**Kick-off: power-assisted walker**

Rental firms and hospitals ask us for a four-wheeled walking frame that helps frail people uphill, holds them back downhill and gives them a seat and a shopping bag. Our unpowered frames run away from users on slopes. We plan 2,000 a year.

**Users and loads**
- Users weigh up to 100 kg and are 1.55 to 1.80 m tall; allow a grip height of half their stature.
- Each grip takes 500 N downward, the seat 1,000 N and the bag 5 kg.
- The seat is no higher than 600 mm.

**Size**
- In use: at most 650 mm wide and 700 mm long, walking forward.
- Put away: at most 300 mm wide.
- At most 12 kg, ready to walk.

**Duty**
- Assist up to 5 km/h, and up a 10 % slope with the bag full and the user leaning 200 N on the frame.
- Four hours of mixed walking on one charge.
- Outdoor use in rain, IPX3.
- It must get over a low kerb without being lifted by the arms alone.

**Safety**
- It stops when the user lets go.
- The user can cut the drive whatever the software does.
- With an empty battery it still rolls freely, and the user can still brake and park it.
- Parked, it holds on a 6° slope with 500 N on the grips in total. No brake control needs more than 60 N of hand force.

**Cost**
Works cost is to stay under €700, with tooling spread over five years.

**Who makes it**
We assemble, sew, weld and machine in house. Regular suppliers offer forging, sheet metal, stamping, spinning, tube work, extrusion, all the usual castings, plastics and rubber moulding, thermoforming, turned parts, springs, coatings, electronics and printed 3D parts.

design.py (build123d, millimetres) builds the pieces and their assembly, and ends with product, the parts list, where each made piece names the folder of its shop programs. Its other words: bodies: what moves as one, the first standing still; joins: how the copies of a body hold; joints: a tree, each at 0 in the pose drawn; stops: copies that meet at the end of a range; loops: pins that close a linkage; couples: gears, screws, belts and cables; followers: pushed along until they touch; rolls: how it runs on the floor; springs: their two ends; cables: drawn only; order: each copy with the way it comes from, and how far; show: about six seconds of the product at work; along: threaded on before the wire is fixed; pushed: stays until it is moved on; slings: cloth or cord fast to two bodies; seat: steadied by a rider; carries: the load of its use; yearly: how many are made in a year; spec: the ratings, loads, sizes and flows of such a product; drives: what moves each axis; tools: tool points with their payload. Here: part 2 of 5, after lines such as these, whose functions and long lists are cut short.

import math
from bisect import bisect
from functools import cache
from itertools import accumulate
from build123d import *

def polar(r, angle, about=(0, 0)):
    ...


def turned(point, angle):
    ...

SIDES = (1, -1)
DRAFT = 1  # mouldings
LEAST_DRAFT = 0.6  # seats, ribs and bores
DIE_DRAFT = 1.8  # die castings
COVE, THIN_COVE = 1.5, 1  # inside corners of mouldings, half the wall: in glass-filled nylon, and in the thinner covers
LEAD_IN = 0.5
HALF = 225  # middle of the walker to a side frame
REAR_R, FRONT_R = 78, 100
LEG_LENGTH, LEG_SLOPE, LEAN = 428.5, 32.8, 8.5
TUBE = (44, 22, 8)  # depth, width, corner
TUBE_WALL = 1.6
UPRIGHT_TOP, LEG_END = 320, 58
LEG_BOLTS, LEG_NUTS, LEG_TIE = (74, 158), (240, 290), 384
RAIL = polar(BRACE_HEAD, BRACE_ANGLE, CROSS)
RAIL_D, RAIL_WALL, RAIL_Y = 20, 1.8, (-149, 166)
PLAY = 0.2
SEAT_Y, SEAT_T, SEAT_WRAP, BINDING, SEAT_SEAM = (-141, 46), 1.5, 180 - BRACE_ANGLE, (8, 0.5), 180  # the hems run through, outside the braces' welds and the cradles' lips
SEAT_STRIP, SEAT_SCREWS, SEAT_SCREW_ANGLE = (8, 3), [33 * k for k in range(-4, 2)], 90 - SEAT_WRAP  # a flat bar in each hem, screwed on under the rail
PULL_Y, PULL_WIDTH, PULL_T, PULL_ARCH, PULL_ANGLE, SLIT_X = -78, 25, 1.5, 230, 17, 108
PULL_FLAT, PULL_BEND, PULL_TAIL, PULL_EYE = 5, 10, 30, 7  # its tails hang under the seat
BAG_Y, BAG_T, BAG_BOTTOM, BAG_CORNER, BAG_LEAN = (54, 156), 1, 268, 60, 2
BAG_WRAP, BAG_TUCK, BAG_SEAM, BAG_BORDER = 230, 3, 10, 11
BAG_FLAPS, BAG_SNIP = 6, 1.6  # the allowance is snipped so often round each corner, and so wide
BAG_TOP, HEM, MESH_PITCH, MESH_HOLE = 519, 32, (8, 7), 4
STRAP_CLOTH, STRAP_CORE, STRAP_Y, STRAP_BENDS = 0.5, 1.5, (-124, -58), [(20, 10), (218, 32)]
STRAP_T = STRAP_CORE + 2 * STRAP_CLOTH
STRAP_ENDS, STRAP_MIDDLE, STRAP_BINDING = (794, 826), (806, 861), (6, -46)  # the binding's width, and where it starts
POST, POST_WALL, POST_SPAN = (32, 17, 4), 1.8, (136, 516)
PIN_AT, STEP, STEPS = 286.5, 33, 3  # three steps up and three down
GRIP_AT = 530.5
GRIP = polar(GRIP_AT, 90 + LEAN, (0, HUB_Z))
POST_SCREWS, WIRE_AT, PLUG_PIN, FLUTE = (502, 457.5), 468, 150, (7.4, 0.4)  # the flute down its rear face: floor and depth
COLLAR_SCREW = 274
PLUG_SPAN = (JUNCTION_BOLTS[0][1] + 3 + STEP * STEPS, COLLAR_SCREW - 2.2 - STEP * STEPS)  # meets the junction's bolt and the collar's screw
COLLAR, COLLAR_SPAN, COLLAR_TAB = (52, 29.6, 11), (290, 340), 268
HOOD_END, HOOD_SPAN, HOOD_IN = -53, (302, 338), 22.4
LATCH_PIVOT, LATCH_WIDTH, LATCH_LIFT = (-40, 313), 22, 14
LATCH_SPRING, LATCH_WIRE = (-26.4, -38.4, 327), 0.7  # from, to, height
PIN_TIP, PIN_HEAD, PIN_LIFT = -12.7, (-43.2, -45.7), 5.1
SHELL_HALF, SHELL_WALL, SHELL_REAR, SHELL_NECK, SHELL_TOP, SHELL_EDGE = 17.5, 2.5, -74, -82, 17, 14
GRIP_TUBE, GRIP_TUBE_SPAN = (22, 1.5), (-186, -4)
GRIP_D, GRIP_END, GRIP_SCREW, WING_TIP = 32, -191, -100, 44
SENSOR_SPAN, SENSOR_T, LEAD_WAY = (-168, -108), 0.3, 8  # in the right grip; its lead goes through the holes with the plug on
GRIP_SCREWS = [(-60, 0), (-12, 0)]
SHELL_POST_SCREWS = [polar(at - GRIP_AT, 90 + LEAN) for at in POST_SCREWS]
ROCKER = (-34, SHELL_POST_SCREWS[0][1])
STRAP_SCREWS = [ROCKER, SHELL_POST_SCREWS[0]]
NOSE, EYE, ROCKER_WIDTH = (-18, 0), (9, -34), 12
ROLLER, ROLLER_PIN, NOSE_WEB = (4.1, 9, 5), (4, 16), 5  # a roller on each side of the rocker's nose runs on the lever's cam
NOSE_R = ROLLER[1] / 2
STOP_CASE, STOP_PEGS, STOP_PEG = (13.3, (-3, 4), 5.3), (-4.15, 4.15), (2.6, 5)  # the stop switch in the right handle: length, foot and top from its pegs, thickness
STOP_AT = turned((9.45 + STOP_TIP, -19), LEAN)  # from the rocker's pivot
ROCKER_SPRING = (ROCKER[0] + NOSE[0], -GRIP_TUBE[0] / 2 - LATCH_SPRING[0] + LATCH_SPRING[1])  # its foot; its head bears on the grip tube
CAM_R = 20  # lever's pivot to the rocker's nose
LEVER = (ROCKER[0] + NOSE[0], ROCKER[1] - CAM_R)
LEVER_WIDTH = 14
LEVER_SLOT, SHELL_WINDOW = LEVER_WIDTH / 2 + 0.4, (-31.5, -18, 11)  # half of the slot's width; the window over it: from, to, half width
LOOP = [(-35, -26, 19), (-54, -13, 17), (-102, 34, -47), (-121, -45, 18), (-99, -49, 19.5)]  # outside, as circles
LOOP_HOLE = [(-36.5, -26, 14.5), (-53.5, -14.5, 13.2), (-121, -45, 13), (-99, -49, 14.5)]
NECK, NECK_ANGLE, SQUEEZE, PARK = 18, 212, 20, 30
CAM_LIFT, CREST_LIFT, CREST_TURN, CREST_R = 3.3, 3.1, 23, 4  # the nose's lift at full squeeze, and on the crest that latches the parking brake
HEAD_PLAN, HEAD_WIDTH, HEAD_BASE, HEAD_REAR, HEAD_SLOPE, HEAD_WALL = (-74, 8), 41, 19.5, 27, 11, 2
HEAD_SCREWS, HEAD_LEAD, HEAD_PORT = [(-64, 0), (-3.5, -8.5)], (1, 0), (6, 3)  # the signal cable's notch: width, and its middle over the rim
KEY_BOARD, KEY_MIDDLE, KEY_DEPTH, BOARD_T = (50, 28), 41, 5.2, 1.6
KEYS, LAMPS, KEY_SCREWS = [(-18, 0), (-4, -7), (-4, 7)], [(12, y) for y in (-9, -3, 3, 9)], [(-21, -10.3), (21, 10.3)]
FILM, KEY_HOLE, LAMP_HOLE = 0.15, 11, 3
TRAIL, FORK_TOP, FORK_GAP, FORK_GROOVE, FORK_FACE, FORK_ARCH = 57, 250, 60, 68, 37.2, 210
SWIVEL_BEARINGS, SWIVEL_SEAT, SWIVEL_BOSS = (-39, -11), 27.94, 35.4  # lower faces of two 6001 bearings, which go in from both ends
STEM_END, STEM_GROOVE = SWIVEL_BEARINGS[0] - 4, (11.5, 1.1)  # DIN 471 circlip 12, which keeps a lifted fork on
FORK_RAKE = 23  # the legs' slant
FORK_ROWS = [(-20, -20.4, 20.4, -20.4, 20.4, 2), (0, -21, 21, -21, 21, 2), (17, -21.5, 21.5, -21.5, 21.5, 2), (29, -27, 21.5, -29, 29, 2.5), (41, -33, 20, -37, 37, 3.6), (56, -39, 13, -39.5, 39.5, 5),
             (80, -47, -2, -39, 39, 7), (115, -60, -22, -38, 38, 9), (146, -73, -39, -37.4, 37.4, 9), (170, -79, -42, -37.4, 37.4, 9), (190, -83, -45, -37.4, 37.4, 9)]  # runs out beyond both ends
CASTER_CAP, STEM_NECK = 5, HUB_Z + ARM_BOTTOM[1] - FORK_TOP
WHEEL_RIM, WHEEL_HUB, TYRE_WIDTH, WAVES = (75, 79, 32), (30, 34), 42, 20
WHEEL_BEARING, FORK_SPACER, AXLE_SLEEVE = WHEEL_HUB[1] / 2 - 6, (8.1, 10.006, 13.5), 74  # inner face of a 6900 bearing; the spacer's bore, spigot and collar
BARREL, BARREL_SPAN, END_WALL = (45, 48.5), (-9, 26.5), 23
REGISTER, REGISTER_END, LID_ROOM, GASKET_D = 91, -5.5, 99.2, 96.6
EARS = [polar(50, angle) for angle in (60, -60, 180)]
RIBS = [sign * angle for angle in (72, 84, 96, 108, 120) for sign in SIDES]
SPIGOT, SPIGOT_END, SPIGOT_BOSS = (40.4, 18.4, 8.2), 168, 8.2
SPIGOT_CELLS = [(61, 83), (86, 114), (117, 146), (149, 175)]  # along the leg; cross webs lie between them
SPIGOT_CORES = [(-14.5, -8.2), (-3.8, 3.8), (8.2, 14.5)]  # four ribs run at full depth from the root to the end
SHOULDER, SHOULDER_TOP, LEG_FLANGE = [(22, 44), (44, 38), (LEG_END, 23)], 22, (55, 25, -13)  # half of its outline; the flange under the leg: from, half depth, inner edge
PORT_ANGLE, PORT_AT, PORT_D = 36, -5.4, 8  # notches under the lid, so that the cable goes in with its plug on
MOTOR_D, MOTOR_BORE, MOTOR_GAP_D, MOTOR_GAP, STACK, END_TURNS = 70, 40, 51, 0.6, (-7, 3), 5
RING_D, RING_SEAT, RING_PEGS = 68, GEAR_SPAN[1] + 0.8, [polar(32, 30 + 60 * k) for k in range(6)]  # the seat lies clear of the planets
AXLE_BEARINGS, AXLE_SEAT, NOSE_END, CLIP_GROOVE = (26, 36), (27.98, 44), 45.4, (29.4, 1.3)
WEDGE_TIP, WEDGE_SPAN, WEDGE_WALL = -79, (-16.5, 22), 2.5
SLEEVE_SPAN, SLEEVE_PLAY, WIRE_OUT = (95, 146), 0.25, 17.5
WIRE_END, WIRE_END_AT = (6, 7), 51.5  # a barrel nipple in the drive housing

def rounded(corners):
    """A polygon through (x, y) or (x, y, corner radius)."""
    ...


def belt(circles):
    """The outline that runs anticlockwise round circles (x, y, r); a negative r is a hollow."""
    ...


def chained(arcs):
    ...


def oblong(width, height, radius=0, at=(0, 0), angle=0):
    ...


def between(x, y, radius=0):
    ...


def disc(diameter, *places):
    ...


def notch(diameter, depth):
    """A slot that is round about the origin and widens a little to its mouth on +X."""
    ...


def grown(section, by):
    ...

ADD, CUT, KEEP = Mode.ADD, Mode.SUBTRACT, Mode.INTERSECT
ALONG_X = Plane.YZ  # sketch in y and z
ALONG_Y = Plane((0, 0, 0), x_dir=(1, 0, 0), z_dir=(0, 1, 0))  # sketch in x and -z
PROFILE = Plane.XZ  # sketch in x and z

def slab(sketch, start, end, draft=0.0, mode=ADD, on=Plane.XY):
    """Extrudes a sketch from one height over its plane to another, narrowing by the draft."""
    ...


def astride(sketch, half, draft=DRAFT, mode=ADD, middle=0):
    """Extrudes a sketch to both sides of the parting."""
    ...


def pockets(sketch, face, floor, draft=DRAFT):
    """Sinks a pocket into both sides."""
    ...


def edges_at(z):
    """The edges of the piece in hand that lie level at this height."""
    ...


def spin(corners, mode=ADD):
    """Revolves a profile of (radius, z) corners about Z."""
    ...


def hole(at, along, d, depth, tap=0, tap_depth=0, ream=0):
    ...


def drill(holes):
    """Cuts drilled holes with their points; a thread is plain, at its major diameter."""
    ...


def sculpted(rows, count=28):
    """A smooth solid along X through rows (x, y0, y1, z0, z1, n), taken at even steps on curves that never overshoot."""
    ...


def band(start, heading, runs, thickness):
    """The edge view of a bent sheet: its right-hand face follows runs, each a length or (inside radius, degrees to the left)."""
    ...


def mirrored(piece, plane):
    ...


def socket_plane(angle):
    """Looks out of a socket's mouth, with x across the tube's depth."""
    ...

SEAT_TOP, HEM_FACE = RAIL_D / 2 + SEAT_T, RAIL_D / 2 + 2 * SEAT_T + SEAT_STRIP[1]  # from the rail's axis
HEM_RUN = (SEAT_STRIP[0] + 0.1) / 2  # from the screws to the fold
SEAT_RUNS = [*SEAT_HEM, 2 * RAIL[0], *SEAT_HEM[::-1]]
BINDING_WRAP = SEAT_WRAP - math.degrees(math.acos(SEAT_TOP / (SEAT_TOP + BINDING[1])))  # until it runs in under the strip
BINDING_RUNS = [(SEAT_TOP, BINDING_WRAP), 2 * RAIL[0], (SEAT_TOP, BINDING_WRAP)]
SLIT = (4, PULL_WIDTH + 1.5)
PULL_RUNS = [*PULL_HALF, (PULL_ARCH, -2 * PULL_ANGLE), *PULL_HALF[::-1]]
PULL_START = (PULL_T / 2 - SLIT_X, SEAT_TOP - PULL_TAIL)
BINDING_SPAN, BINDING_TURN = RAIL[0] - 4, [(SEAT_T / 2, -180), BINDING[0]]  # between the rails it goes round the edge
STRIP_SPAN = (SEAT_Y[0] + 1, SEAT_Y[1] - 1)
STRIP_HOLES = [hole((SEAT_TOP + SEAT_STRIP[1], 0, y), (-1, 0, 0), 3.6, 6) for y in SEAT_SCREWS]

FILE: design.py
def make_seat():
    """Lies over both rails; its origin is between their axes. Each hem is folded round its strip from end to end, and the screws go through both."""
    out = polar(1, SEAT_SCREW_ANGLE)
    with BuildPart() as seat:
        start = polar(HEM_RUN, SEAT_SCREW_ANGLE + 90, polar(HEM_FACE - SEAT_T, SEAT_SCREW_ANGLE, (RAIL[0], 0)))
        slab(band(start, SEAT_SCREW_ANGLE - 90, SEAT_RUNS, SEAT_T), -SEAT_Y[0], -SEAT_Y[1], on=PROFILE)
        for side in SIDES:
            for y in SEAT_SCREWS:
                slab(disc(3.8), 5, HEM_FACE + 1, mode=CUT, on=Plane((side * RAIL[0], y, 0), z_dir=(side * out[0], 0, out[1])))
            slab(oblong(*SLIT, 1, (side * SLIT_X, PULL_Y)), RAIL_D / 2, SEAT_TOP, mode=CUT)
    return seat.part


def make_seat_strip():
    """The hem's fold pulls on its edge, and it hands the pull to the screws."""
    with BuildPart() as strip:
        slab(between((SEAT_TOP, SEAT_TOP + SEAT_STRIP[1]), (-SEAT_STRIP[0] / 2, SEAT_STRIP[0] / 2)), *STRIP_SPAN)
        drill(STRIP_HOLES)
    return strip.part


def make_seat_binding():
    """Folded round the seat's cut edge, which lies toward +Y, and stitched through. Its ends run on over the rails and into the hems."""
    with BuildPart() as binding:
        start = polar(SEAT_TOP + BINDING[1], 90 - BINDING_WRAP, (RAIL[0], 0))
        slab(band(start, 180 - BINDING_WRAP, BINDING_RUNS, BINDING[1]), -BINDING[0] / 2, BINDING[0] / 2, on=PROFILE)
        slab(band((BINDING[0] / 2, SEAT_TOP), 0, BINDING_TURN, BINDING[1]), -BINDING_SPAN, BINDING_SPAN, on=ALONG_X)
    return binding.part


def make_pull_strap():
    """Slides in the seat's slits. Pulled up, it draws the catches' cords, and then lifts the links by them."""
    with BuildPart() as strap:
        slab(band(PULL_START, 90, PULL_RUNS, PULL_T), PULL_WIDTH / 2 - PULL_Y, -PULL_WIDTH / 2 - PULL_Y, on=PROFILE)
        slab(disc(4, (PULL_Y, PULL_START[1] + PULL_EYE)), -HALF, HALF, mode=CUT, on=ALONG_X)
    return strap.part


BAG_SHOULDER = polar(RAIL_D / 2, -BAG_LEAN, RAIL)  # where the wall leaves the rod
BAG_SIDE = (BAG_SHOULDER[1] - BAG_BOTTOM - BAG_T - BAG_CORNER * (1 - math.sin(math.radians(BAG_LEAN)))) / math.cos(math.radians(BAG_LEAN))
BAG_FLOOR = BAG_SHOULDER[0] - BAG_SIDE * math.sin(math.radians(BAG_LEAN)) - BAG_CORNER * math.cos(math.radians(BAG_LEAN))
BAG_TURN = math.radians(BAG_WRAP - 180)
BAG_RETURN = (RAIL_D / 2 * (1 + math.cos(BAG_TURN)) - (BAG_TUCK + BAG_T) * (1 - math.cos(BAG_TURN)) - 0.04) / math.sin(BAG_TURN)  # from the rod back to the wall
BAG_HALF = [BAG_SEAM, (BAG_TUCK, 180 - BAG_WRAP), BAG_RETURN, (RAIL_D / 2, BAG_WRAP), BAG_SIDE, (BAG_CORNER, 90 - BAG_LEAN)]
BAG_RUNS = [*BAG_HALF, 2 * BAG_FLOOR, *BAG_HALF[::-1]]
BAG_SEAM_END = (RAIL_D / 2 + BAG_TUCK + BAG_T) * math.sin(BAG_TURN) + BAG_RETURN * math.cos(BAG_TURN) + BAG_SEAM  # down the wall from the rod
BAG_STITCHES = RAIL[1] - BAG_SEAM_END + BAG_SEAM / 2


def make_bag_gusset():
    """Sides and floor of the bag in one strip. Each end goes round its rod and is stitched to the wall, as a closed sleeve."""
    with BuildPart() as gusset:
        start = polar(BAG_SEAM_END, 270 + BAG_LEAN, polar(RAIL_D / 2 - BAG_T - 0.04, 180 + BAG_LEAN, (-RAIL[0], RAIL[1])))
        slab(band(start, 90 + BAG_LEAN, BAG_RUNS, BAG_T), 0, BAG_Y[0] - BAG_Y[1], on=PROFILE)
    return gusset.part


BAG_AXIS, BAG_STEP = (BAG_FLOOR, BAG_BOTTOM + BAG_T + BAG_CORNER), (90 - BAG_LEAN) / BAG_FLAPS  # middle of a corner, and the turn from flap to flap
BAG_EDGE, NET_TOP = BAG_TOP - 2 * BAG_T, BAG_TOP - HEM + BAG_SEAM


def bag_wall(z):
    return BAG_SHOULDER[0] - (BAG_SHOULDER[1] - z) * math.tan(math.radians(BAG_LEAN))


def bag_outline(inset, top, corner):
    right = [(*BAG_AXIS, BAG_CORNER - inset), (bag_wall(top - corner) - inset - corner, top - corner, corner)]
    return belt(right + [(-x, z, r) for x, z, r in right[::-1]])


BAG_HALF_RIM = [*[polar(BAG_CORNER / math.cos(math.radians(BAG_STEP / 2)), BAG_STEP * (k + 0.5) - 90, BAG_AXIS) for k in range(BAG_FLAPS)], (bag_wall(BAG_EDGE), BAG_EDGE)]
BAG_RIM = BAG_HALF_RIM + [(-x, z) for x, z in BAG_HALF_RIM[::-1]]
MESH = [(x, z) for row in range(30) for column in range(-25, 26) for x, z in [((column + row % 2 / 2) * MESH_PITCH[0], BAG_BOTTOM + 17 + row * MESH_PITCH[1])]
        if math.hypot(max(abs(x) - BAG_AXIS[0], 0), max(BAG_AXIS[1] - z, 0)) < BAG_CORNER - BAG_BORDER - 1 and z < BAG_TOP - HEM - 2]


def bag_flaps():
    """The allowances of a hem: where each starts and ends on the rim, and how far it is folded. The top one is turned in, the others go over the gusset."""
    flaps = []
    for a, b in zip(BAG_RIM, BAG_RIM[1:] + BAG_RIM[:1]):
        way, top = (Vector(b) - Vector(a)).normalized(), a[1] == b[1] == BAG_EDGE
        short = RAIL_D if top else BAG_SNIP / 2
        flaps.append((Vector(a) + way * short, Vector(b) - way * short, 180 if top else 90))
    return flaps


def make_bag_hem():
    """Frames the net at each end of the bag, and is stitched to the gusset through its flaps."""
    with BuildPart() as hem:
        slab(rounded(BAG_RIM), 0, BAG_T)
        slab(bag_outline(BAG_BORDER, BAG_TOP - HEM, 5), 0, BAG_T, mode=CUT)
        for start, end, angle in bag_flaps():
            back = start - end
            slab(band((0, 0), 0, [(BAG_T, angle), BAG_SEAM], BAG_T), 0, back.length, on=Plane(end, x_dir=(-back.Y, back.X, 0), z_dir=back))
    return hem.part


def make_bag_panel():
    """Knitted net, which lies behind the hem's border and is stitched to it."""
    with BuildPart() as panel:
        meshes = [Wire.make_polygon([polar(MESH_HOLE / math.sqrt(2), 90 * k, at) for k in range(4)]) for at in MESH]
        extrude(Face(bag_outline(0.1, NET_TOP, 2).wire(), meshes), BAG_T, dir=(0, 0, 1))
    return panel.part


STRAP_X = HALF + SHELL_HALF
STRAP_TURN = STRAP_BENDS[0][1] + STRAP_BENDS[1][1]
STRAP_CENTRE = polar(STRAP_BENDS[0][0] - STRAP_BENDS[1][0], STRAP_BENDS[0][1], (STRAP_X - STRAP_BENDS[0][0], STRAP_Y[1]))  # of the second bend
STRAP_SHOULDER = polar(STRAP_BENDS[1][0], STRAP_TURN, STRAP_CENTRE)
STRAP_BOW = STRAP_SHOULDER[0] / math.cos(math.radians(STRAP_TURN))
STRAP_APEX = STRAP_SHOULDER[1] + STRAP_BOW * (1 - math.sin(math.radians(STRAP_TURN))) + STRAP_T
STRAP_HOLES = [(GRIP[0] + x, GRIP[1] + y) for x, y in STRAP_SCREWS]
STRAP_LINING, STRAP_STIFFENER, STRAP_COVER = (0, STRAP_CLOTH, 0), (STRAP_CLOTH, STRAP_CORE, 1), (STRAP_T - STRAP_CLOTH, STRAP_CLOTH, 0)  # from the inside, thickness, set back from the edges


def strap_runs(out):
    bends = [(radius + out, angle) for radius, angle in STRAP_BENDS]
    return [STRAP_Y[1] - STRAP_Y[0], *bends, (STRAP_BOW + out, 180 - 2 * STRAP_TURN), *bends[::-1], STRAP_Y[1] - STRAP_Y[0]]


def strap_bow(out, thickness):
    return band((STRAP_X + out + thickness, STRAP_Y[0]), 90, strap_runs(out), thickness)


def strap_edge(k, up):
    """The lower (0) or upper (1) edge, seen from the side."""
    rise = (STRAP_MIDDLE[k] - STRAP_ENDS[k]) / (STRAP_APEX - STRAP_Y[1])
    return [(STRAP_Y[0], STRAP_ENDS[k] + up), (STRAP_Y[1], STRAP_ENDS[k] + up), (STRAP_APEX + 5, STRAP_MIDDLE[k] + 5 * rise + up)]


def make_strap_layer(out, thickness, margin):
    with BuildPart() as layer:
        slab(strap_bow(out, thickness), STRAP_ENDS[0], STRAP_MIDDLE[1])
        slab(rounded([*strap_edge(0, margin), *strap_edge(1, -margin)[::-1]]), -2 * HALF, 2 * HALF, mode=KEEP, on=ALONG_X)
        slab(disc(5.5, *STRAP_HOLES), -2 * HALF, 2 * HALF, mode=CUT, on=ALONG_X)
    return layer.part


def make_back_strap():
    return make_strap_layer(*STRAP_COVER)


def make_back_strap_core():
    """A plastic strip that keeps the bow."""
    return make_strap_layer(*STRAP_STIFFENER)


def make_back_strap_lining():
    return make_strap_layer(*STRAP_LINING)


def make_strap_binding(k):
    """A tape folded round the lower (0) or upper (1) edge, between the handle housings."""
    way, span, (width, start) = 2 * k - 1, (STRAP_ENDS[0] - 5, STRAP_MIDDLE[1] + 5), STRAP_BINDING
    beside = lambda out, inward: rounded([*strap_edge(k, way * out), *strap_edge(k, -way * inward)[::-1]])
    with BuildPart() as binding:
        slab(strap_bow(-STRAP_CLOTH, STRAP_T + 2 * STRAP_CLOTH), *span)
        slab(between((-2 * HALF, 2 * HALF), (STRAP_Y[0], start)), *span, mode=CUT)
        slab(beside(STRAP_CLOTH, width), -2 * HALF, 2 * HALF, mode=KEEP, on=ALONG_X)
        with BuildPart(mode=CUT):
            slab(strap_bow(0, STRAP_T), *span)
            slab(beside(0, width + 1), -2 * HALF, 2 * HALF, mode=KEEP, on=ALONG_X)
    return binding.part


def make_back_strap_lower_binding():
    return make_strap_binding(0)


def make_back_strap_upper_binding():
    return make_strap_binding(1)


# ---- Handle post and height latch

POST_HOLES = [*[hole((-POST[0] / 2, PIN_AT + STEP * k, 0), (1, 0, 0), 6.2, 6) for k in range(-STEPS, STEPS + 1)],
              *[hole((0, at, POST[1] / 2), (0, 0, -1), 5.1, 21) for at in POST_SCREWS], hole((0, PLUG_PIN, POST[1] / 2), (0, 0, -1), 3.8, 21, ream=3.98),
              hole((POST[0] / 2, WIRE_AT, 0), (-1, 0, 0), 5.5, 6), hole((-POST[0] / 2, WIRE_AT, 0), (1, 0, 0), 2.5, 5)]


def post_section(inset):
    x, y, r = POST[0] / 2 - inset, POST[1] / 2 - inset, POST[2] - inset
    half = [(x, y, r), (-x, y, r), (-x, FLUTE[0] / 2 + FLUTE[1]), (FLUTE[1] - x, FLUTE[0] / 2)]
    return rounded(half + [(a, -b, *corner) for a, b, *corner in half[::-1]])


def make_post():
    with BuildPart() as post:
        slab(post_section(0), *POST_SPAN, on=ALONG_Y)
        slab(post_section(POST_WALL), *POST_SPAN, mode=CUT, on=ALONG_Y)
        drill(POST_HOLES)
    return post.part


def make_post_plug():
    """Guides the post's foot in the upright and ends its travel both ways."""
    low, high = PLUG_SPAN
    outer, inner, bore = TUBE[0] / 2 - TUBE_WALL - 0.3, POST[0] / 2 + 0.25, grown(POST, -POST_WALL - 0.2)
    with BuildPart() as plug:
        astride(between((-outer, outer), (low, high)), 10, LEAST_DRAFT)
        slab(oblong(*grown(TUBE, -TUBE_WALL - 0.2)), low, high, mode=KEEP, on=ALONG_Y)
        pockets(between((-inner, inner), (POST_SPAN[0] - 0.1, high + 5)), 10, 0, LEAST_DRAFT)
        with BuildPart():
            astride(between((-4, 4), (POST_SPAN[0] - 1, PLUG_PIN + 4.5), 0.5), bore[1] / 2, LEAST_DRAFT)
            pockets(between((-1.5, 1.5), (low + 2.5, PLUG_PIN - 4.5), 1), bore[1] / 2, 0)
        slab(disc(4, (0, PLUG_PIN)), -10, 10, mode=CUT)
    return plug.part


COLLAR_HOLES = [hole((LATCH_PIVOT[0], COLLAR[1] / 2, LATCH_PIVOT[1]), (0, -1, 0), 4.2, 34), hole((-COLLAR[0] / 2, 0, PIN_AT), (1, 0, 0), 6.2, 8),
                hole((-COLLAR[0] / 2, 0, COLLAR_SCREW), (1, 0, 0), 4.5, 7)]


HOOD_ROOF = HOOD_SPAN[1] - 3
HOOD_LEAN = (HOOD_ROOF - COLLAR_SPAN[0]) * math.tan(math.radians(LEAST_DRAFT))


def make_collar(drilled=True):
    """Z runs up the post."""
    low, high = COLLAR_SPAN
    with BuildPart() as collar:
        slab(between((HOOD_END, -10), (-COLLAR[1] / 2, COLLAR[1] / 2), 2.6), low, HOOD_SPAN[1], LEAST_DRAFT)
        fillet(collar.faces().sort_by(Axis.Z)[-1].edges(), 2)
        with BuildPart(mode=CUT):  # the hood is open below and behind
            slab(between((HOOD_END - 5, -14), (-HOOD_IN / 2 - 0.5, HOOD_IN / 2 + 0.5)), low, HOOD_ROOF, LEAST_DRAFT)
            slab(between((HOOD_END - 5, -16), (-20, 20)), low, HOOD_SPAN[0], LEAST_DRAFT)
            slab(oblong(*grown(COLLAR, HOOD_LEAN + 0.02)), HOOD_ROOF, low, LEAST_DRAFT, CUT)
        slab(oblong(*COLLAR), low, UPRIGHT_TOP + 2.5, LEAST_DRAFT)
        with BuildPart():
            slab(oblong(*grown(POST, 3.8)), UPRIGHT_TOP, high, LEAST_DRAFT)
            fillet(faces().sort_by(Axis.Z)[-1].edges(), 2)
        with BuildPart():  # tab for the pin and the screw
            slab(oblong(*COLLAR), low, COLLAR_TAB, LEAST_DRAFT)
            slab(between((-30, -18), (-15, 15)), low, COLLAR_TAB, DRAFT, KEEP)
        slab(oblong(*grown(TUBE, 0.55)), COLLAR_TAB, UPRIGHT_TOP, 0.55, CUT)
        slab(oblong(*grown(POST, 0.35)), UPRIGHT_TOP, high, 0.55, CUT)
        with BuildPart(mode=CUT):  # cored behind the post
            slab(oblong(*TUBE), UPRIGHT_TOP, HOOD_ROOF, 0.55)
            slab(between((-30, -13), (-20, 20)), UPRIGHT_TOP, HOOD_ROOF, 0.55, KEEP)
        if drilled:
            drill(COLLAR_HOLES)
    return collar.part


def make_latch():
    """Pulled by its tab, it draws the pin by the head."""
    wall = -COLLAR[0] / 2
    with BuildPart() as latch:
        astride(rounded([(LATCH_SPRING[1], 331, 1), (-51, 331, 4), (-51, 274, 2), (-37.5, 274, 1), (-37.5, 294), (wall - 0.12, 296, 0.5), (wall - 0.15, 299.5, 0.5),
                         (-33, 304), (-33, 316), (wall - 2.2, 318.5, 0.5), (wall - 2.2, 321.5, 0.5), (LATCH_SPRING[1], 322.5)]), LATCH_WIDTH / 2, LEAST_DRAFT)
        astride(between((-49, -44), (250, 277), 2), 7)
        astride(between((-51.8, -50), (277, 326), 0.5), 3.5)  # rib down its back
        pockets(rounded([(-48, 296, 1), (-38.5, 296.5, 1), (-29.5, 298.4, 0.5), (-36, 302.5, 1), (-36, 319.5, 1), (-41.4, 320), (-41.4, 328, 1), (-48, 328, 1.5)]), LATCH_WIDTH / 2, 1.5)
        astride(disc(9.5, LATCH_PIVOT), LATCH_WIDTH / 2, LEAST_DRAFT)
        pockets(between((PIN_HEAD[1] - 0.3, -40.3), (PIN_AT - 8.5, PIN_AT + 6)), LATCH_WIDTH / 2, 0, LEAST_DRAFT)
        pockets(between((-42, -36), (PIN_AT - 4.3, PIN_AT + 3.6)), LATCH_WIDTH / 2, 0, LEAST_DRAFT)
        slab(disc(3.6, (LATCH_SPRING[2], 0)), LATCH_SPRING[1] - 1, LATCH_SPRING[1] + 2.5, on=ALONG_X)
        pockets(disc(4.4, LATCH_PIVOT), LATCH_WIDTH / 2, 0, LEAST_DRAFT)
    return latch.part


def make_latch_spring():
    return make_ring(6 - 2 * LATCH_WIRE, 6, LATCH_SPRING[0] - LATCH_SPRING[1])


PIN_LENGTH, PIN_RIM = PIN_TIP - PIN_HEAD[0], PIN_HEAD[0] - PIN_HEAD[1]
PIN_PROFILE = [(0, -PIN_RIM), (5, -PIN_RIM), (5, 0), (3, 0), (3, PIN_LENGTH - 0.8), (2.4, PIN_LENGTH), (0, PIN_LENGTH)]


def make_height_pin():
    with BuildPart() as pin:
        spin(PIN_PROFILE)
    return pin.part


# ---- Handle

def post_edge(across, y):
    """The x of a line that runs along the post, so far before its axis."""
    return across / math.cos(math.radians(LEAN)) - y * math.tan(math.radians(LEAN))


def shell_outline(inset):
    rear, top, low, front = SHELL_REAR + inset, SHELL_TOP - inset, LEVER[1] - 29 + inset, POST[0] / 2 + SHELL_WALL + 0.3 - inset
    return rounded([(rear, top), (rear, low, 28 - inset), (-20 + inset / 2, low), (-7 + inset / 2, -85 + inset), (post_edge(front, -80 + inset), -80 + inset), (post_edge(front, top - 3), top - 3, 28 - inset)])


def shell_body(inset):
    half = SHELL_HALF - inset
    slab(shell_outline(inset), 0, half, DRAFT)
    crown = [e for e in faces().sort_by(Axis.Z)[-1].edges() if e.center().Y > -50 and e.center().X > SHELL_REAR + 5]
    fillet(crown, SHELL_EDGE - inset)


def shell_neck():
    """Closes the housing against the grip."""
    with BuildPart() as neck:
        slab(disc(2 * SHELL_TOP - 1), SHELL_NECK, SHELL_REAR + 1, on=ALONG_X)
        slab(between((SHELL_NECK, 0), (-30, 30)), 0, SHELL_HALF, DRAFT, KEEP)
    return neck.part


def lever_slot():
    """All that the lever's neck sweeps; its ends are the lever's stops."""
    ends = [(NECK_ANGLE - SQUEEZE, -90), (NECK_ANGLE + PARK, 90)]
    corners = [polar(reach, angle, polar(NECK / 2 + 0.17, angle + hand, LEVER)) for (angle, hand), reaches in zip(ends, ((14, 60), (60, 14))) for reach in reaches]
    return rounded(corners)


STOP_PLANE = Plane((ROCKER[0] + STOP_AT[0], ROCKER[1] + STOP_AT[1], 0), x_dir=(*polar(1, 90 + LEAN), 0), z_dir=(0, 0, 1))  # its Y looks at the rocker's arm


def make_right_shell():
    """The +x half of either handle housing."""
    with BuildPart() as shell:
        shell_body(0)
        add(shell_neck())
        with BuildPart(mode=CUT):
            shell_body(SHELL_WALL)
        floor = SHELL_HALF - SHELL_WALL + 0.5
        slab(disc(11, *GRIP_SCREWS), floor, 8, DRAFT)  # inside
        slab(disc(11, *SHELL_POST_SCREWS), floor, POST[1] / 2, DRAFT)
        slab(disc(12.5, LEVER), floor, LEVER_WIDTH / 2 + PLAY, DRAFT)
        slab(disc(12, ROCKER), floor, ROCKER_WIDTH / 2 + PLAY, DRAFT)
        slab(disc(8, ROCKER), ROCKER_WIDTH / 2 + PLAY, 0, LEAST_DRAFT)
        slab(between((SHELL_REAR + 1, SHELL_REAR + 5.5), (-34.5, -32)), floor, 0, LEAST_DRAFT)
        slab(oblong(1.8, 12, 0.5, (LEVER[0], ROCKER[1] + 1.5)), floor, ROLLER_PIN[1] / 2 + PLAY, LEAST_DRAFT)  # keeps the roller on its pin
        for x in STOP_PEGS:  # the stop switch lies between these posts
            slab(disc(STOP_PEG[0] + 3, (x, 0)), floor, STOP_CASE[2] / 2, LEAST_DRAFT, on=STOP_PLANE)
            slab(disc(STOP_PEG[0] + 0.1, (x, 0)), STOP_CASE[2] / 2, STOP_CASE[2] / 2 + STOP_PEG[1] + 2, mode=CUT, on=STOP_PLANE)
        slab(oblong(10.6, 4, 0.5, (ROCKER_SPRING[0], -12.5)), floor, 0, LEAST_DRAFT)  # cup for the rocker's spring
        slab(disc(6.6, (ROCKER_SPRING[0], 0)), -16, -9, mode=CUT, on=ALONG_Y)
        slab(disc(GRIP_TUBE[0]), SHELL_NECK - 1, GRIP_TUBE_SPAN[1] + 0.5, mode=CUT, on=ALONG_X)
        slab(oblong(*grown(POST, 0.02)), -95, POST_SPAN[1] - GRIP_AT, 0, CUT, socket_plane(90 + LEAN))
        slab(lever_slot(), 0, LEVER_SLOT, DRAFT, CUT)
        slab(between((SHELL_REAR - 1, SHELL_REAR + 4), SHELL_WINDOW[:2]), 0, SHELL_WINDOW[2], 2, CUT)  # window over the lever
        slab(disc(5.6), 10, 25, mode=CUT, on=Plane((*polar(WIRE_AT - GRIP_AT, 90 + LEAN), 0), z_dir=(*polar(1, LEAN), 0)))  # for the brake's sheath
        slab(disc(5.6, HEAD_LEAD), 5, 25, mode=CUT, on=ALONG_Y)  # way up into the key head
        slab(disc(5.4, *GRIP_SCREWS, *SHELL_POST_SCREWS, ROCKER), SHELL_HALF, 0, 0.5, CUT)
        slab(disc(6.1, LEVER), LEVER_WIDTH / 2, SHELL_HALF - 2.2, 0.5, CUT)
    return shell.part


def make_left_shell():
    return mirrored(make_right_shell(), Plane.XY)


def make_brake_lever():
    """Squeezed up, its cam lifts the rocker. Pushed down, the cam's crest passes the rocker's rollers, and the wire's pull then holds the lever on its stop."""
    squeezed, crest = polar(CAM_R + CAM_LIFT, 90 + SQUEEZE), polar(CAM_R + CREST_LIFT - NOSE_R - CREST_R, 90 - CREST_TURN)
    flank = math.degrees(math.atan2(squeezed[1] - CAM_R, squeezed[0]))
    tip = polar(NOSE_R + 1.5, flank + 90, polar(2, flank, squeezed))
    with BuildPart() as lever:
        astride(belt([(0, 0, 5), (*crest, CREST_R), (0, CAM_R, -NOSE_R), (*tip, 1.5)]), LEVER_WIDTH / 2, LEAST_DRAFT)  # cam
        astride(belt([(0, 0, NECK / 2), (*polar(34, NECK_ANGLE), NECK / 2)]), LEVER_WIDTH / 2, LEAST_DRAFT)
        with BuildPart():
            astride(belt(LOOP), LEVER_WIDTH / 2)
            fillet([e for e in edges() if abs(e.center().Z) > LEVER_WIDTH / 2 - 0.01], 1.5)
        pockets(belt([(-7.5, 1, 1.2), (-25.5, -10, 1.2), (-19.7, -19.4, 1.2), (-2, -7.4, 1), (0, 0, -6)]), LEVER_WIDTH / 2, 2)
        pockets(belt([(-5.8, 12.2, 1.7), (-4, 7, 1.5), (0, 0, -6), (3.3, 6.8, 1.3), (4.5, 11.5, 1.7)]), LEVER_WIDTH / 2, 2)
        pockets(belt(LOOP_HOLE), LEVER_WIDTH / 2, 0)
        pockets(disc(6.35), LEVER_WIDTH / 2, 0, LEAST_DRAFT)
    return lever.part


ROCKER_HOLES = [hole((EYE[0] + 5.5, EYE[1], 0), (-1, 0, 0), 2, 5)]

def make_rocker(drilled=True):
    """Turns the cam's lift into a pull on the wire."""
    with BuildPart() as rocker:
        astride(belt([(*NOSE, NOSE_R - 0.5), (-11.7, -2.6, -2), (NOSE[0], -CAM_R, -19.6), (*EYE, 5.5), (4.5, -10, 6.5), (0, 0, 7)]), ROCKER_WIDTH / 2, LEAST_DRAFT)
        astride(belt([(-10.5, 3.8, 3.5), (0, 0, 6.9)]), ROCKER_WIDTH / 2, LEAST_DRAFT)
        pockets(disc(ROLLER[1] + 1.2, NOSE), ROCKER_WIDTH / 2, NOSE_WEB / 2)
        seat = ROCKER_SPRING[1] - ROCKER[1]
        astride(between((NOSE[0] - 3.3, NOSE[0] + 4.5), (2, seat)), NOSE_WEB / 2, 0)
        slab(disc(3.6, (NOSE[0], 0)), seat, seat + 2.5, on=ALONG_Y)
        pockets(belt([(5.5, -8.5, 2.3), (7.6, -26.5, 1.8)]), ROCKER_WIDTH / 2, 1.5)
        slab(disc(ROLLER_PIN[0] - 0.04, NOSE), -NOSE_WEB / 2, NOSE_WEB / 2, mode=CUT)
        pockets(belt([(-11, 3.3, 1.1), (-7.6, 2.4, 1.3)]), ROCKER_WIDTH / 2, 1.5)
        pockets(disc(8.35), ROCKER_WIDTH / 2, 0, LEAST_DRAFT)
        pockets(disc(5.15, EYE), ROCKER_WIDTH / 2, 0, LEAST_DRAFT)
        if drilled:
            drill(ROCKER_HOLES)
    return rocker.part


LEAD_AT = SENSOR_SPAN[1] + 1 + LEAD_WAY / 2
GRIP_TUBE_HOLES = [*[hole((x, 0, GRIP_TUBE[0] / 2), (0, 0, -1), 5.1, 26) for x, _ in GRIP_SCREWS], hole((GRIP_SCREW, 0, GRIP_TUBE[0] / 2), (0, 0, -1), 3.3, 5),
                   hole((LEAD_AT, 0, -GRIP_TUBE[0] / 2), (0, 0, 1), LEAD_WAY, 7)]


def make_grip_tube():
    with BuildPart() as tube:
        slab(disc(GRIP_TUBE[0]), *GRIP_TUBE_SPAN, on=ALONG_X)
        slab(disc(GRIP_TUBE[0] - 2 * GRIP_TUBE[1]), *GRIP_TUBE_SPAN, mode=CUT, on=ALONG_X)
        drill(GRIP_TUBE_HOLES)
    return tube.part


def make_grip():
    """Along X, with the palm's wing toward +Y."""
    r, bore, front = GRIP_D / 2, GRIP_TUBE[0] / 2, SHELL_NECK - 0.6
    with BuildPart() as grip:
        astride(rounded([(-181, 6), (-104, 6), (-104, 13), (-124, 20, 16), (-141, WING_TIP + 8, 11), (-181, 13)]), 4.5, 3)
        fillet([e for e in grip.edges() if abs(e.center().Z) > 4.4 and e.center().Y > 12], 2.6)
        profile = [(GRIP_END, 0), (GRIP_END, r - 2, 1), (GRIP_END + 3, r, 3), (GRIP_SCREW + 8, r - 0.5), (front - 7, r + 0.5), (front, r + 0.5, 1), (front, 0)]
        revolve(rounded(profile).faces(), Axis.X)
        room = [(GRIP_END - 1, 0), (GRIP_END - 1, 1.5), (GRIP_TUBE_SPAN[0], 1.6), (GRIP_TUBE_SPAN[0], bore - 0.4), (SENSOR_SPAN[0], bore - 0.2), (front + 1, bore), (front + 1, 0)]
        revolve(rounded(room).faces(), Axis.X, mode=CUT)
        slab(disc(8.6, (GRIP_SCREW, 0)), r + 1, r - 1.5, 3, CUT, ALONG_Y)
        slab(disc(4.4, (GRIP_SCREW, 0)), r, bore - 1, 1, CUT, ALONG_Y)
    return grip.part


def head_plan(inset):
    rear, front, half = HEAD_PLAN[0] + inset, HEAD_PLAN[1] - inset, HEAD_WIDTH / 2 - inset
    return rounded([(rear, half, 4 - inset), (rear, -half, 4 - inset), (front, -half, 15 - inset), (front, half, 15 - inset)])


HEAD_TOP = Plane((HEAD_PLAN[0], 0, HEAD_REAR), x_dir=(polar(1, HEAD_SLOPE)[0], 0, polar(1, HEAD_SLOPE)[1]), z_dir=(-polar(1, HEAD_SLOPE)[1], 0, polar(1, HEAD_SLOPE)[0]))
KEY_PLANE = Plane(HEAD_TOP.from_local_coords((KEY_MIDDLE, 0, 0)), x_dir=HEAD_TOP.x_dir, z_dir=HEAD_TOP.z_dir)
HEAD_HOLES = [hole(KEY_PLANE.from_local_coords((*at, 0)), -KEY_PLANE.z_dir, 1.7, KEY_DEPTH + 2) for at in KEY_SCREWS]
HEAD_NOTCH = Plane((HEAD_PLAN[1] - HEAD_WALL - 0.2, 0, HEAD_BASE + HEAD_PORT[1]), x_dir=(0, 0, -1), z_dir=(1, 0, 0))  # on the front wall's inside, looking out
HEAD_SEAT = HEAD_BASE + 2.2  # the bracket's bosses end here
HEAD_BRACKET_HOLES = [hole((x, HEAD_WIDTH / 2, 0), (0, -1, 0), 5.3, HEAD_WIDTH + 4) for x, _ in GRIP_SCREWS]


def on_keys(at, depth=0):
    return tuple(KEY_PLANE.from_local_coords((*at, -depth)))


def make_key_head(drilled=True):
    """Z is up."""
    with BuildPart() as head:
        slab(head_plan(0), HEAD_BASE, 60, 2)
        split(bisect_by=HEAD_TOP, keep=Keep.BOTTOM)
        fillet(head.faces().sort_by(Axis.Z)[-1].edges(), 2.5)
        with BuildPart(mode=CUT):  # inside
            slab(head_plan(HEAD_WALL), HEAD_BASE, 60, 2)
            split(bisect_by=HEAD_TOP.offset(-HEAD_WALL), keep=Keep.BOTTOM)
            fillet(faces().sort_by(Axis.Z)[-1].edges(), THIN_COVE)
            with BuildPart(mode=CUT):
                slab(disc(5.6, *[on_keys(at, KEY_DEPTH - 1)[:2] for at in KEY_SCREWS]), 60, HEAD_BASE, LEAST_DRAFT)
                split(bisect_by=HEAD_TOP.offset(-KEY_DEPTH), keep=Keep.TOP)
            slab(disc(6.2, *HEAD_SCREWS), 60, HEAD_SEAT, 0.5, CUT)
            fillet([e for root in faces().sort_by(SortBy.AREA).filter_by(HEAD_TOP)[-1].inner_wires() for e in root.edges()], THIN_COVE / 2)
        slab(disc(1.7, *HEAD_SCREWS), HEAD_SEAT, HEAD_SEAT + 5.5, mode=CUT)
        slab(notch(*HEAD_PORT), -1, HEAD_WALL + 1, mode=CUT, on=HEAD_NOTCH)
        for places, d in ((KEYS, KEY_HOLE), (LAMPS, LAMP_HOLE)):
            for at in places:
                x, y, z = on_keys(at, 1)
                slab(disc(d, (x, y)), z + 4, z - 3.5, DRAFT, CUT)
        if drilled:
            drill(HEAD_HOLES)
    return head.part


def make_head_bracket(drilled=True):
    """A saddle over the right handle housing that closes the key head from below."""
    with BuildPart() as bracket:
        slab(head_plan(0), SHELL_TOP, HEAD_BASE)
        for side in SIDES:
            with BuildPart():
                slab(between((HEAD_PLAN[0] + 4, -4), (side * (SHELL_HALF - 0.18), side * (HEAD_WIDTH / 2 + 0.18))), HEAD_BASE, -8, 0.55)
                slab(rounded([(HEAD_PLAN[0], HEAD_BASE), (HEAD_PLAN[0] + 6, -7, 5), (-5, -7, 5), (-4, HEAD_BASE)]), -30, 30, mode=KEEP, on=PROFILE)
        fillet([e for e in edges_at(SHELL_TOP) if abs(abs(e.center().Y) - SHELL_HALF) < 0.5 and e.length > HEAD_WIDTH], COVE)
        slab(disc(8.6, *HEAD_SCREWS), HEAD_BASE, HEAD_SEAT)
        slab(disc(5, *HEAD_SCREWS), SHELL_TOP, HEAD_BASE + 0.4, mode=CUT)
        slab(disc(2.4, *HEAD_SCREWS), SHELL_TOP, HEAD_SEAT, mode=CUT)
        slab(disc(LEAD_WAY, HEAD_LEAD), SHELL_TOP, HEAD_BASE, mode=CUT)
        if drilled:
            drill(HEAD_BRACKET_HOLES)
    return bracket.part


HEAD_FILM = [(-36, 16, 2), (-36, -16, 2), (36, -16, 12), (36, 16, 12)]
BOX_FILM = [(x * 34, y * 18, 6) for x, y in ((-1, 1), (-1, -1), (1, -1), (1, 1))]


def make_film(corners):
    """Seals the panel; it gives over the keys and is left clear over the lamps."""
    with BuildPart() as film:
        slab(rounded(corners), 0, FILM)
    return film.part


def make_head_film():
    return make_film(HEAD_FILM)


def make_box_film():
    return make_film(BOX_FILM)


def make_key_board():
    with BuildPart() as board:
        slab(oblong(*KEY_BOARD, 2), 0, BOARD_T)
        slab(disc(2.4, *KEY_SCREWS), 0, BOARD_T, mode=CUT)
    return board.part


# ---- Caster

FORK_AXLE = (FORK_TOP - FRONT_R, -TRAIL)
FORK_SLANT = Plane((*FORK_AXLE, 0), x_dir=(0, 0, 1), z_dir=(*polar(1, 180 - FORK_RAKE), 0))  # looks up the legs from the axle
FORK_ROOF = 25.6
FORK_SHOULDER = (-SWIVEL_BEARINGS[1], -SWIVEL_BEARINGS[0] - 8)  # between the bearings' outer rings
FORK_BOSS_END = 0.5 - SWIVEL_BEARINGS[0]


def fork_arch(more=0):
    """The way between the legs, seen from the front."""
    top, half = FORK_TOP - FORK_ARCH - more, FORK_GAP / 2 + more
    return rounded([(top, -half + 1.4, 24), (220, -half - 0.6), (220, half + 0.6), (top, half - 1.4, 24)])


def fork_room(rear, front, corner, roof):
    """A room that is open downward. rear: behind the legs' middle; front: before the swivel axis; roof: (x, half width) from the top."""
    with BuildPart() as room:
        wide = roof[-1][1] + 1
        slab(rounded([*[(x, -half) for x, half in roof], *roof[::-1]]), -120, 120, on=PROFILE)
        slab(between((-wide, wide), (-rear, 150), corner), -80, 190, mode=KEEP, on=FORK_SLANT)
        slab(between((-130, front + 2), (-wide - 2, wide + 2), corner + 2), 220, 0, 0.55, KEEP, ALONG_X)
        top = roof[0][0] - 1
        revolve(rounded([(top, 0), (top, 22), (top + 200, 170), (top + 200, 0)]).faces(), Axis.X, mode=KEEP)  # keeps its corners inside the head
    return room.part


def fork_rooms(more=0):
    """The hollow under the bearings, and the legs' inside, which keeps a rib at the rear."""
    half = FORK_GROOVE / 2 + more
    return [fork_room(16 + more, 16 + more, 13, [(FORK_ROOF - more, 15 + more), (FORK_ROOF + 22 - more, 27.5 + more), (200, 29.1 + more)]),
            fork_room(11.5 + more, 9 + more, 1, [(FORK_ROOF - more, 22 + more), (FORK_ROOF + 15 - more, 31 + more), (FORK_ROOF + 26 - more, half - 0.95), (FORK_AXLE[0] + 50, half + 0.48)])]


def make_fork():
    """X runs down the swivel axis from the head's top, Y forward."""
    with BuildPart() as fork:
        add(sculpted(FORK_ROWS, 36))
        slab(between((-30, 0), (-45, 45)), -45, 45, mode=CUT)
        with BuildPart(mode=CUT):  # rounds the legs' ends about the axle
            slab(between((FORK_AXLE[0] - 3, 200), (-100, -20)), -45, 45)
            astride(belt([(*FORK_AXLE, 15.5), (*polar(40, 180 - FORK_RAKE, FORK_AXLE), 22)]), 45, DRAFT, CUT)
        slab(fork_arch(), -120, 120, mode=CUT, on=PROFILE)
        for room in fork_rooms():
            add(room, mode=CUT)
        with BuildPart():  # boss for the lower bearing, ribbed to the legs and the walls
            slab(disc(SWIVEL_BOSS), FORK_ROOF - 2, FORK_BOSS_END, LEAST_DRAFT, on=ALONG_X)
            for span in (((-1.5, 1.5), (-30, 30)), ((-27, 19), (-1.5, 1.5))):
                slab(between(*span), FORK_ROOF - 2, FORK_BOSS_END - 3, LEAST_DRAFT, on=ALONG_X)
            add(sculpted(FORK_ROWS, 36), mode=KEEP)
        for angle in (-38, 0, 38):  # cored between boss and front wall
            slab(oblong(2.6, 9.4, 0.8, polar(17.6, angle), angle), FORK_BOSS_END + 3, FORK_ROOF, LEAST_DRAFT, CUT, ALONG_X)
        with BuildPart(mode=CUT):  # the upper bearing sits between ribs
            slab(disc(SWIVEL_BOSS), 0, FORK_ROOF - 2.6, LEAST_DRAFT, on=ALONG_X)
            for k in range(12):
                slab(oblong(8, 3.5, 0, polar(16.2, 30 * k + 15), 30 * k + 15), FORK_ROOF, 3, LEAST_DRAFT, CUT, ALONG_X)
            slab(disc(24.5), 0, FORK_SHOULDER[1], LEAST_DRAFT, on=ALONG_X)
            for mouth, floor in zip((3, FORK_BOSS_END), FORK_SHOULDER):
                slab(disc(SWIVEL_SEAT), mouth, floor, on=ALONG_X)
                slab(disc(SWIVEL_SEAT + 2 * LEAD_IN), mouth, mouth + math.copysign(LEAD_IN, floor - mouth), 45, on=ALONG_X)
        pockets(disc(16, FORK_AXLE), 40, FORK_FACE, 3)
        slab(disc(8.1, FORK_AXLE), -40, 40, mode=CUT)
    return fork.part


def make_fork_cap():
    """A soft dust cap, squeezed into the bearings' bore."""
    with BuildPart() as cap:
        spin([(9, CASTER_CAP - 1.8), (9, 1.4), (15.2, 1.4), (15.4, -2.9), (17.5, -2.9), (18.05, -2.1), (18.05, 0), (21.5, 0), (21.4, CASTER_CAP, 2), (13.6, CASTER_CAP), (13.2, CASTER_CAP - 1.8)])
    return cap.part


STEM_CLIP = SWIVEL_BEARINGS[0] - 0.1 - STEM_GROOVE[1]  # the groove's lower flank
STEM_COLLAR, STEM_FLATS = 19, (17, CASTER_CAP + 1)  # diameter; spanner size, from this height
STEM_PROFILE = [(0, STEM_END), (5.3, STEM_END), (5.99, STEM_END + 1), (5.99, -3), (8, -3), (8, STEM_FLATS[1]), (STEM_COLLAR / 2, STEM_FLATS[1]), (STEM_COLLAR / 2, STEM_NECK),
                (5, STEM_NECK), (5, STEM_NECK + 19), (4, STEM_NECK + 20), (0, STEM_NECK + 20)]


def make_stem():
    """Z is up from the fork's top. M10 draws the collar against the arm's milled seat; the shoulder stands on the upper bearing."""
    with BuildPart() as stem:
        spin(STEM_PROFILE)
        spin([(STEM_GROOVE[0] / 2, STEM_CLIP), (7, STEM_CLIP), (7, STEM_CLIP + STEM_GROOVE[1]), (STEM_GROOVE[0] / 2, STEM_CLIP + STEM_GROOVE[1])], CUT)
        for side in SIDES:
            slab(between((-9, 9), (side * STEM_FLATS[0] / 2, side * STEM_COLLAR)), STEM_FLATS[1], STEM_NECK, mode=CUT)
    return stem.part


def spokes(inset, corner=0):
    corners = []
    for k in range(3):
        tip, half = WHEEL_RIM[0] + 2.5 - 0.7 * inset, 4.6 - 0.87 * inset
        corners += [(*turned((tip, -half), 120 * k), corner), (*turned((tip, half), 120 * k), corner), (*polar(22 - inset, 120 * k + 60), 25 + inset)]
    return rounded(corners)


def make_front_wheel():
    inner, outer, width = WHEEL_RIM
    with BuildPart() as wheel:
        astride(spokes(0), 13)
        pockets(spokes(3, COVE + 0.4), 13, 1.5)
        astride(disc(WHEEL_HUB[0] - 0.5), WHEEL_HUB[1] / 2)
        fillet(edges_at(1.5) + edges_at(-1.5), COVE)
        half = width / 2
        spin([(inner - 0.5, 0), (inner, half, 1), (outer - 0.3, half), (outer, 1.5), (outer + 3, 1.2), (outer + 3, -1.2), (outer, -1.5), (outer - 0.3, -half), (inner, -half, 1)])
        pockets(disc(21.94), WHEEL_HUB[1] / 2, WHEEL_BEARING, 0)  # seats of two 6900 bearings
        pockets(disc(21.94 + 2 * LEAD_IN), WHEEL_HUB[1] / 2, WHEEL_HUB[1] / 2 - LEAD_IN, 45)
        pockets(disc(20), WHEEL_HUB[1] / 2, 0, DRAFT)
    return wheel.part


SPACER_END = FORK_GROOVE / 2 - 0.1
SPACER_OUTSIDE = [(FORK_SPACER[1] / 2 - LEAD_IN, 0), (FORK_SPACER[1] / 2, LEAD_IN), (FORK_SPACER[1] / 2, WHEEL_HUB[1] / 2), (FORK_SPACER[2] / 2, WHEEL_HUB[1] / 2), (FORK_SPACER[2] / 2, SPACER_END)]


def make_fork_spacer():
    """Pressed into its bearing before that goes into the wheel. The two meet in the hub, and the wheel goes into the fork as one piece."""
    with BuildPart() as spacer:
        spin([(FORK_SPACER[0] / 2, 0), *SPACER_OUTSIDE, (FORK_SPACER[0] / 2, SPACER_END)])
    return spacer.part


def front_tread(inset):
    half, crown = TYRE_WIDTH / 2 - inset, FRONT_R - inset
    return [(WHEEL_RIM[1] - 1.5, 16), (WHEEL_RIM[1] + 1.5, half, 3), (crown - 1.5, half - 0.6, 15 - inset), (crown, 0, 0), (crown - 1.5, 0.6 - half, 15 - inset), (WHEEL_RIM[1] + 1.5, -half, 3), (WHEEL_RIM[1] - 1.5, -16)]


def wavy(radius):
    step = 180 / WAVES
    return chained([[Vector(*polar(radius + 2.2 * (-1) ** k * (j == 1), step * (k + j / 2))) for j in range(3)] for k in range(2 * WAVES)])


def make_front_tyre():
    with BuildPart() as tyre:
        spin(front_tread(0))
        with BuildPart(mode=CUT):  # a wavy line on each shoulder
            slab(wavy(FRONT_R - 4.4), -25, 25)
            slab(wavy(FRONT_R - 5.8), -25, 25, mode=CUT)
            spin(front_tread(0.8), CUT)
        for side in SIDES:  # a ring on each wall
            spin([(WHEEL_RIM[1] + 6, side * (TYRE_WIDTH / 2 + 1)), (WHEEL_RIM[1] + 6.1, side * (TYRE_WIDTH / 2 - 0.8)), (WHEEL_RIM[1] + 6.9, side * (TYRE_WIDTH / 2 - 0.8)), (WHEEL_RIM[1] + 7, side * (TYRE_WIDTH / 2 + 1))], CUT)
        add(make_front_wheel(), mode=CUT)
    return tyre.part


# ---- Rear drive: X runs up the leg, Z outward along the axle

HOUSING_HOLES = [hole((u, SPIGOT[0] / 2, 0), (0, -1, 0), 5.3, 45) for u in LEG_BOLTS]
EAR_HOLES = [hole((*at, BARREL_SPAN[0]), (0, 0, 1), 3.3, 16, 4, 12) for at in EARS]
STOCK = 0.5  # left on the casting for the mill
FACING = (43.3, 12)  # the cutter that faces the barrel: its circle and its diameter
EAR_ROOM = FACING[1] + 0.6
WEDGE = [(WEDGE_TIP, 8, 2), (WEDGE_TIP, -8, 2), (-30, -43, 1), (-30, 43, 1)]
WEDGE_FLANK = math.degrees(math.atan2(WEDGE[3][1] - WEDGE[0][1], WEDGE[3][0] - WEDGE[0][0]))


def wedge_room(top, floor, barrel, ear, corner):
    """A pocket in the kerb wedge from the wheel's side, which keeps off the barrel and the lid screw's boss."""
    with BuildPart() as room:
        inset = WEDGE_WALL - (WEDGE_SPAN[1] - top) * math.tan(math.radians(DIE_DRAFT))
        slab(rounded([(WEDGE_TIP + inset, 6.5, 2), (WEDGE_TIP + inset, -6.5, 2), (corner[0], -corner[1], 1.5), (-30, -20), (-30, 20), (*corner, 1.5)]), top, floor, DIE_DRAFT)
        slab(disc(barrel), floor, top, DIE_DRAFT, CUT)
        slab(disc(ear, EARS[2]), floor, top, DIE_DRAFT, CUT)
    return room.part


def port_plane(angle):
    """On the barrel's inside, looking out through a cable port, with x toward the lid."""
    return Plane((*polar(BARREL[0], angle), PORT_AT), x_dir=(0, 0, -1), z_dir=(*polar(1, angle), 0))


def make_drive_housing(machined=True):
    """The same casting serves both sides. The foot presses on its ribbed wedge to lift the front wheels over a kerb. The inside is."""
    low, high = BARREL_SPAN[0] - STOCK, BARREL_SPAN[1]
    with BuildPart() as housing:
        for end in WEDGE_SPAN:
            slab(rounded(WEDGE), 0, end, DIE_DRAFT)
            for side in SIDES:
                for k in range(10):
                    x, y = polar(5 + 5.4 * k, WEDGE_FLANK, WEDGE[0])
                    slab(oblong(3, 3, 1, (x, side * y), side * WEDGE_FLANK), 0, end, DIE_DRAFT)
        for room in ((WEDGE_SPAN[0] + WEDGE_WALL, LID_ROOM + 2 * WEDGE_WALL, EAR_ROOM + 2 * WEDGE_WALL, (-50, 25.4)), (low + WEDGE_WALL, 2 * BARREL[1] + 1.2, 9.6, (-42, 31.4))):
            add(wedge_room(WEDGE_SPAN[1], *room), mode=CUT)
        slab(rounded([*[(u, -y) for u, y in SHOULDER], *SHOULDER[::-1]]), 0, SHOULDER_TOP, DIE_DRAFT)
        for side in SIDES:
            for floor, corners in ((TUBE[1] / 2, ((54.5, 20), (54.5, 6.5), (44, 6.5), (40, 20))), (3, ((35, 37.2), (42.3, 35.4), (53.8, 23), (38, 23), (32, 31)))):
                slab(rounded([(u, side * y, 1) for u, y in corners]), SHOULDER_TOP, floor, DIE_DRAFT, CUT)
        for end in (low, high):
            slab(disc(2 * BARREL[1] + 0.6), 0, end, DIE_DRAFT)
            slab(disc(9, *EARS), 0, min(end, SHOULDER_TOP), DIE_DRAFT)
            for angle in RIBS:
                slab(oblong(5, 5, 1, polar(BARREL[1], angle), angle), 0, min(max(end, BARREL_SPAN[0]), SHOULDER_TOP), DIE_DRAFT)
        start, half, inner = LEG_FLANGE
        slab(between((start, LEG_END), (-half, half), 1), 0, inner, DIE_DRAFT)
        for y in (-19, -6.5, 6.5, 19):  # ribs from the barrel to the flange
            slab(between((42, start + 1), (y - 1.7, y + 1.7)), 0, inner + 1, DIE_DRAFT)
        for span in ((-17, -8.5), (-4.5, 4.5), (8.5, 17)):  # cored between the ribs
            slab(between((49.5, start - 0.3), span, 1), 0, 8, DIE_DRAFT, CUT)
        with BuildPart():  # the spigot that goes into the leg
            slab(oblong(*SPIGOT), LEG_END - 1, SPIGOT_END, on=ALONG_X)
            for way in SIDES:
                slab(rounded([(SPIGOT_END, way), (SPIGOT_END, way * 12), (SPIGOT_END - 2, way * 12)]), -25, 25, mode=CUT, on=PROFILE)
            for cell in SPIGOT_CELLS:
                for core in SPIGOT_CORES:
                    pockets(between(cell, core, 1), SPIGOT[1] / 2, 1.5, 2)
            slab(disc(SPIGOT_BOSS, *[(u, 0) for u in LEG_BOLTS]), SPIGOT_CORES[0][0], SPIGOT_CORES[-1][1], on=ALONG_Y)
        slab(disc(WIRE_END[0] + 0.8, (WIRE_END_AT, 0)), SHOULDER_TOP, WIRE_OUT - WIRE_END[1] / 2, DIE_DRAFT, CUT)  # the brake wire's nipple lies here
        slab(between((WIRE_END_AT, LEG_END + 1), (-1.1, 1.1)), SHOULDER_TOP, WIRE_OUT - 1, DIE_DRAFT, CUT)
        flare = 2 * (low - WEDGE_SPAN[0]) * math.tan(math.radians(DIE_DRAFT))
        slab(disc(LID_ROOM + flare), WEDGE_SPAN[0], low, DIE_DRAFT, CUT)
        slab(disc(EAR_ROOM + flare, EARS[2]), WEDGE_SPAN[0], low, DIE_DRAFT, CUT)
        slab(disc(2 * BARREL[0]), low, END_WALL, DIE_DRAFT, CUT)
        for side in SIDES:
            slab(notch(PORT_D, PORT_AT - low), -2, BARREL[1] - BARREL[0] + 2, mode=CUT, on=port_plane(side * PORT_ANGLE))
        slab(disc(MOTOR_D + 7), END_WALL, STACK[0], DIE_DRAFT)  # tube for the stator and the ring gear
        slab(disc(MOTOR_D - STOCK), STACK[0], STACK[1] - STOCK, DIE_DRAFT, CUT)
        slab(disc(RING_D - STOCK), STACK[1] - STOCK, END_WALL, DIE_DRAFT, CUT)
        slab(disc(7, *RING_PEGS), END_WALL, RING_SEAT - STOCK, 3)
        slab(disc(AXLE_SEAT[0] + 9), high, NOSE_END, DIE_DRAFT)
        slab(disc(AXLE_SEAT[0] - STOCK), END_WALL, AXLE_SEAT[1] - STOCK, DIE_DRAFT, CUT)
        slab(disc(24), END_WALL, NOSE_END, 0, CUT)
        if machined:
            slab(disc(2 * FACING[0] + FACING[1]), low - 1, BARREL_SPAN[0], mode=CUT)
            slab(disc(FACING[1], *EARS), low - 1, BARREL_SPAN[0], mode=CUT)
            with BuildPart(mode=CUT):
                slab(disc(REGISTER), low, REGISTER_END)
                slab(disc(MOTOR_D + 8), low, REGISTER_END, mode=CUT)
            slab(disc(MOTOR_D + 0.05), STACK[0], STACK[1], mode=CUT)
            slab(disc(RING_D), STACK[1], RING_SEAT, mode=CUT)
            slab(disc(AXLE_SEAT[0]), END_WALL, AXLE_SEAT[1], mode=CUT)  # two 6001 bearings
            for d, mouth in ((MOTOR_D + 0.05, STACK[0]), (AXLE_SEAT[0], END_WALL)):
                slab(disc(d + 2 * LEAD_IN), mouth, mouth + LEAD_IN, 45, CUT)
            slab(disc(CLIP_GROOVE[0]), AXLE_BEARINGS[0] - CLIP_GROOVE[1], AXLE_BEARINGS[0], mode=CUT)  # DIN 472 circlip 28
            drill([hole((*at, RING_SEAT), (0, 0, 1), 3, 5) for at in RING_PEGS])
            drill(EAR_HOLES + HOUSING_HOLES)
    return housing.part
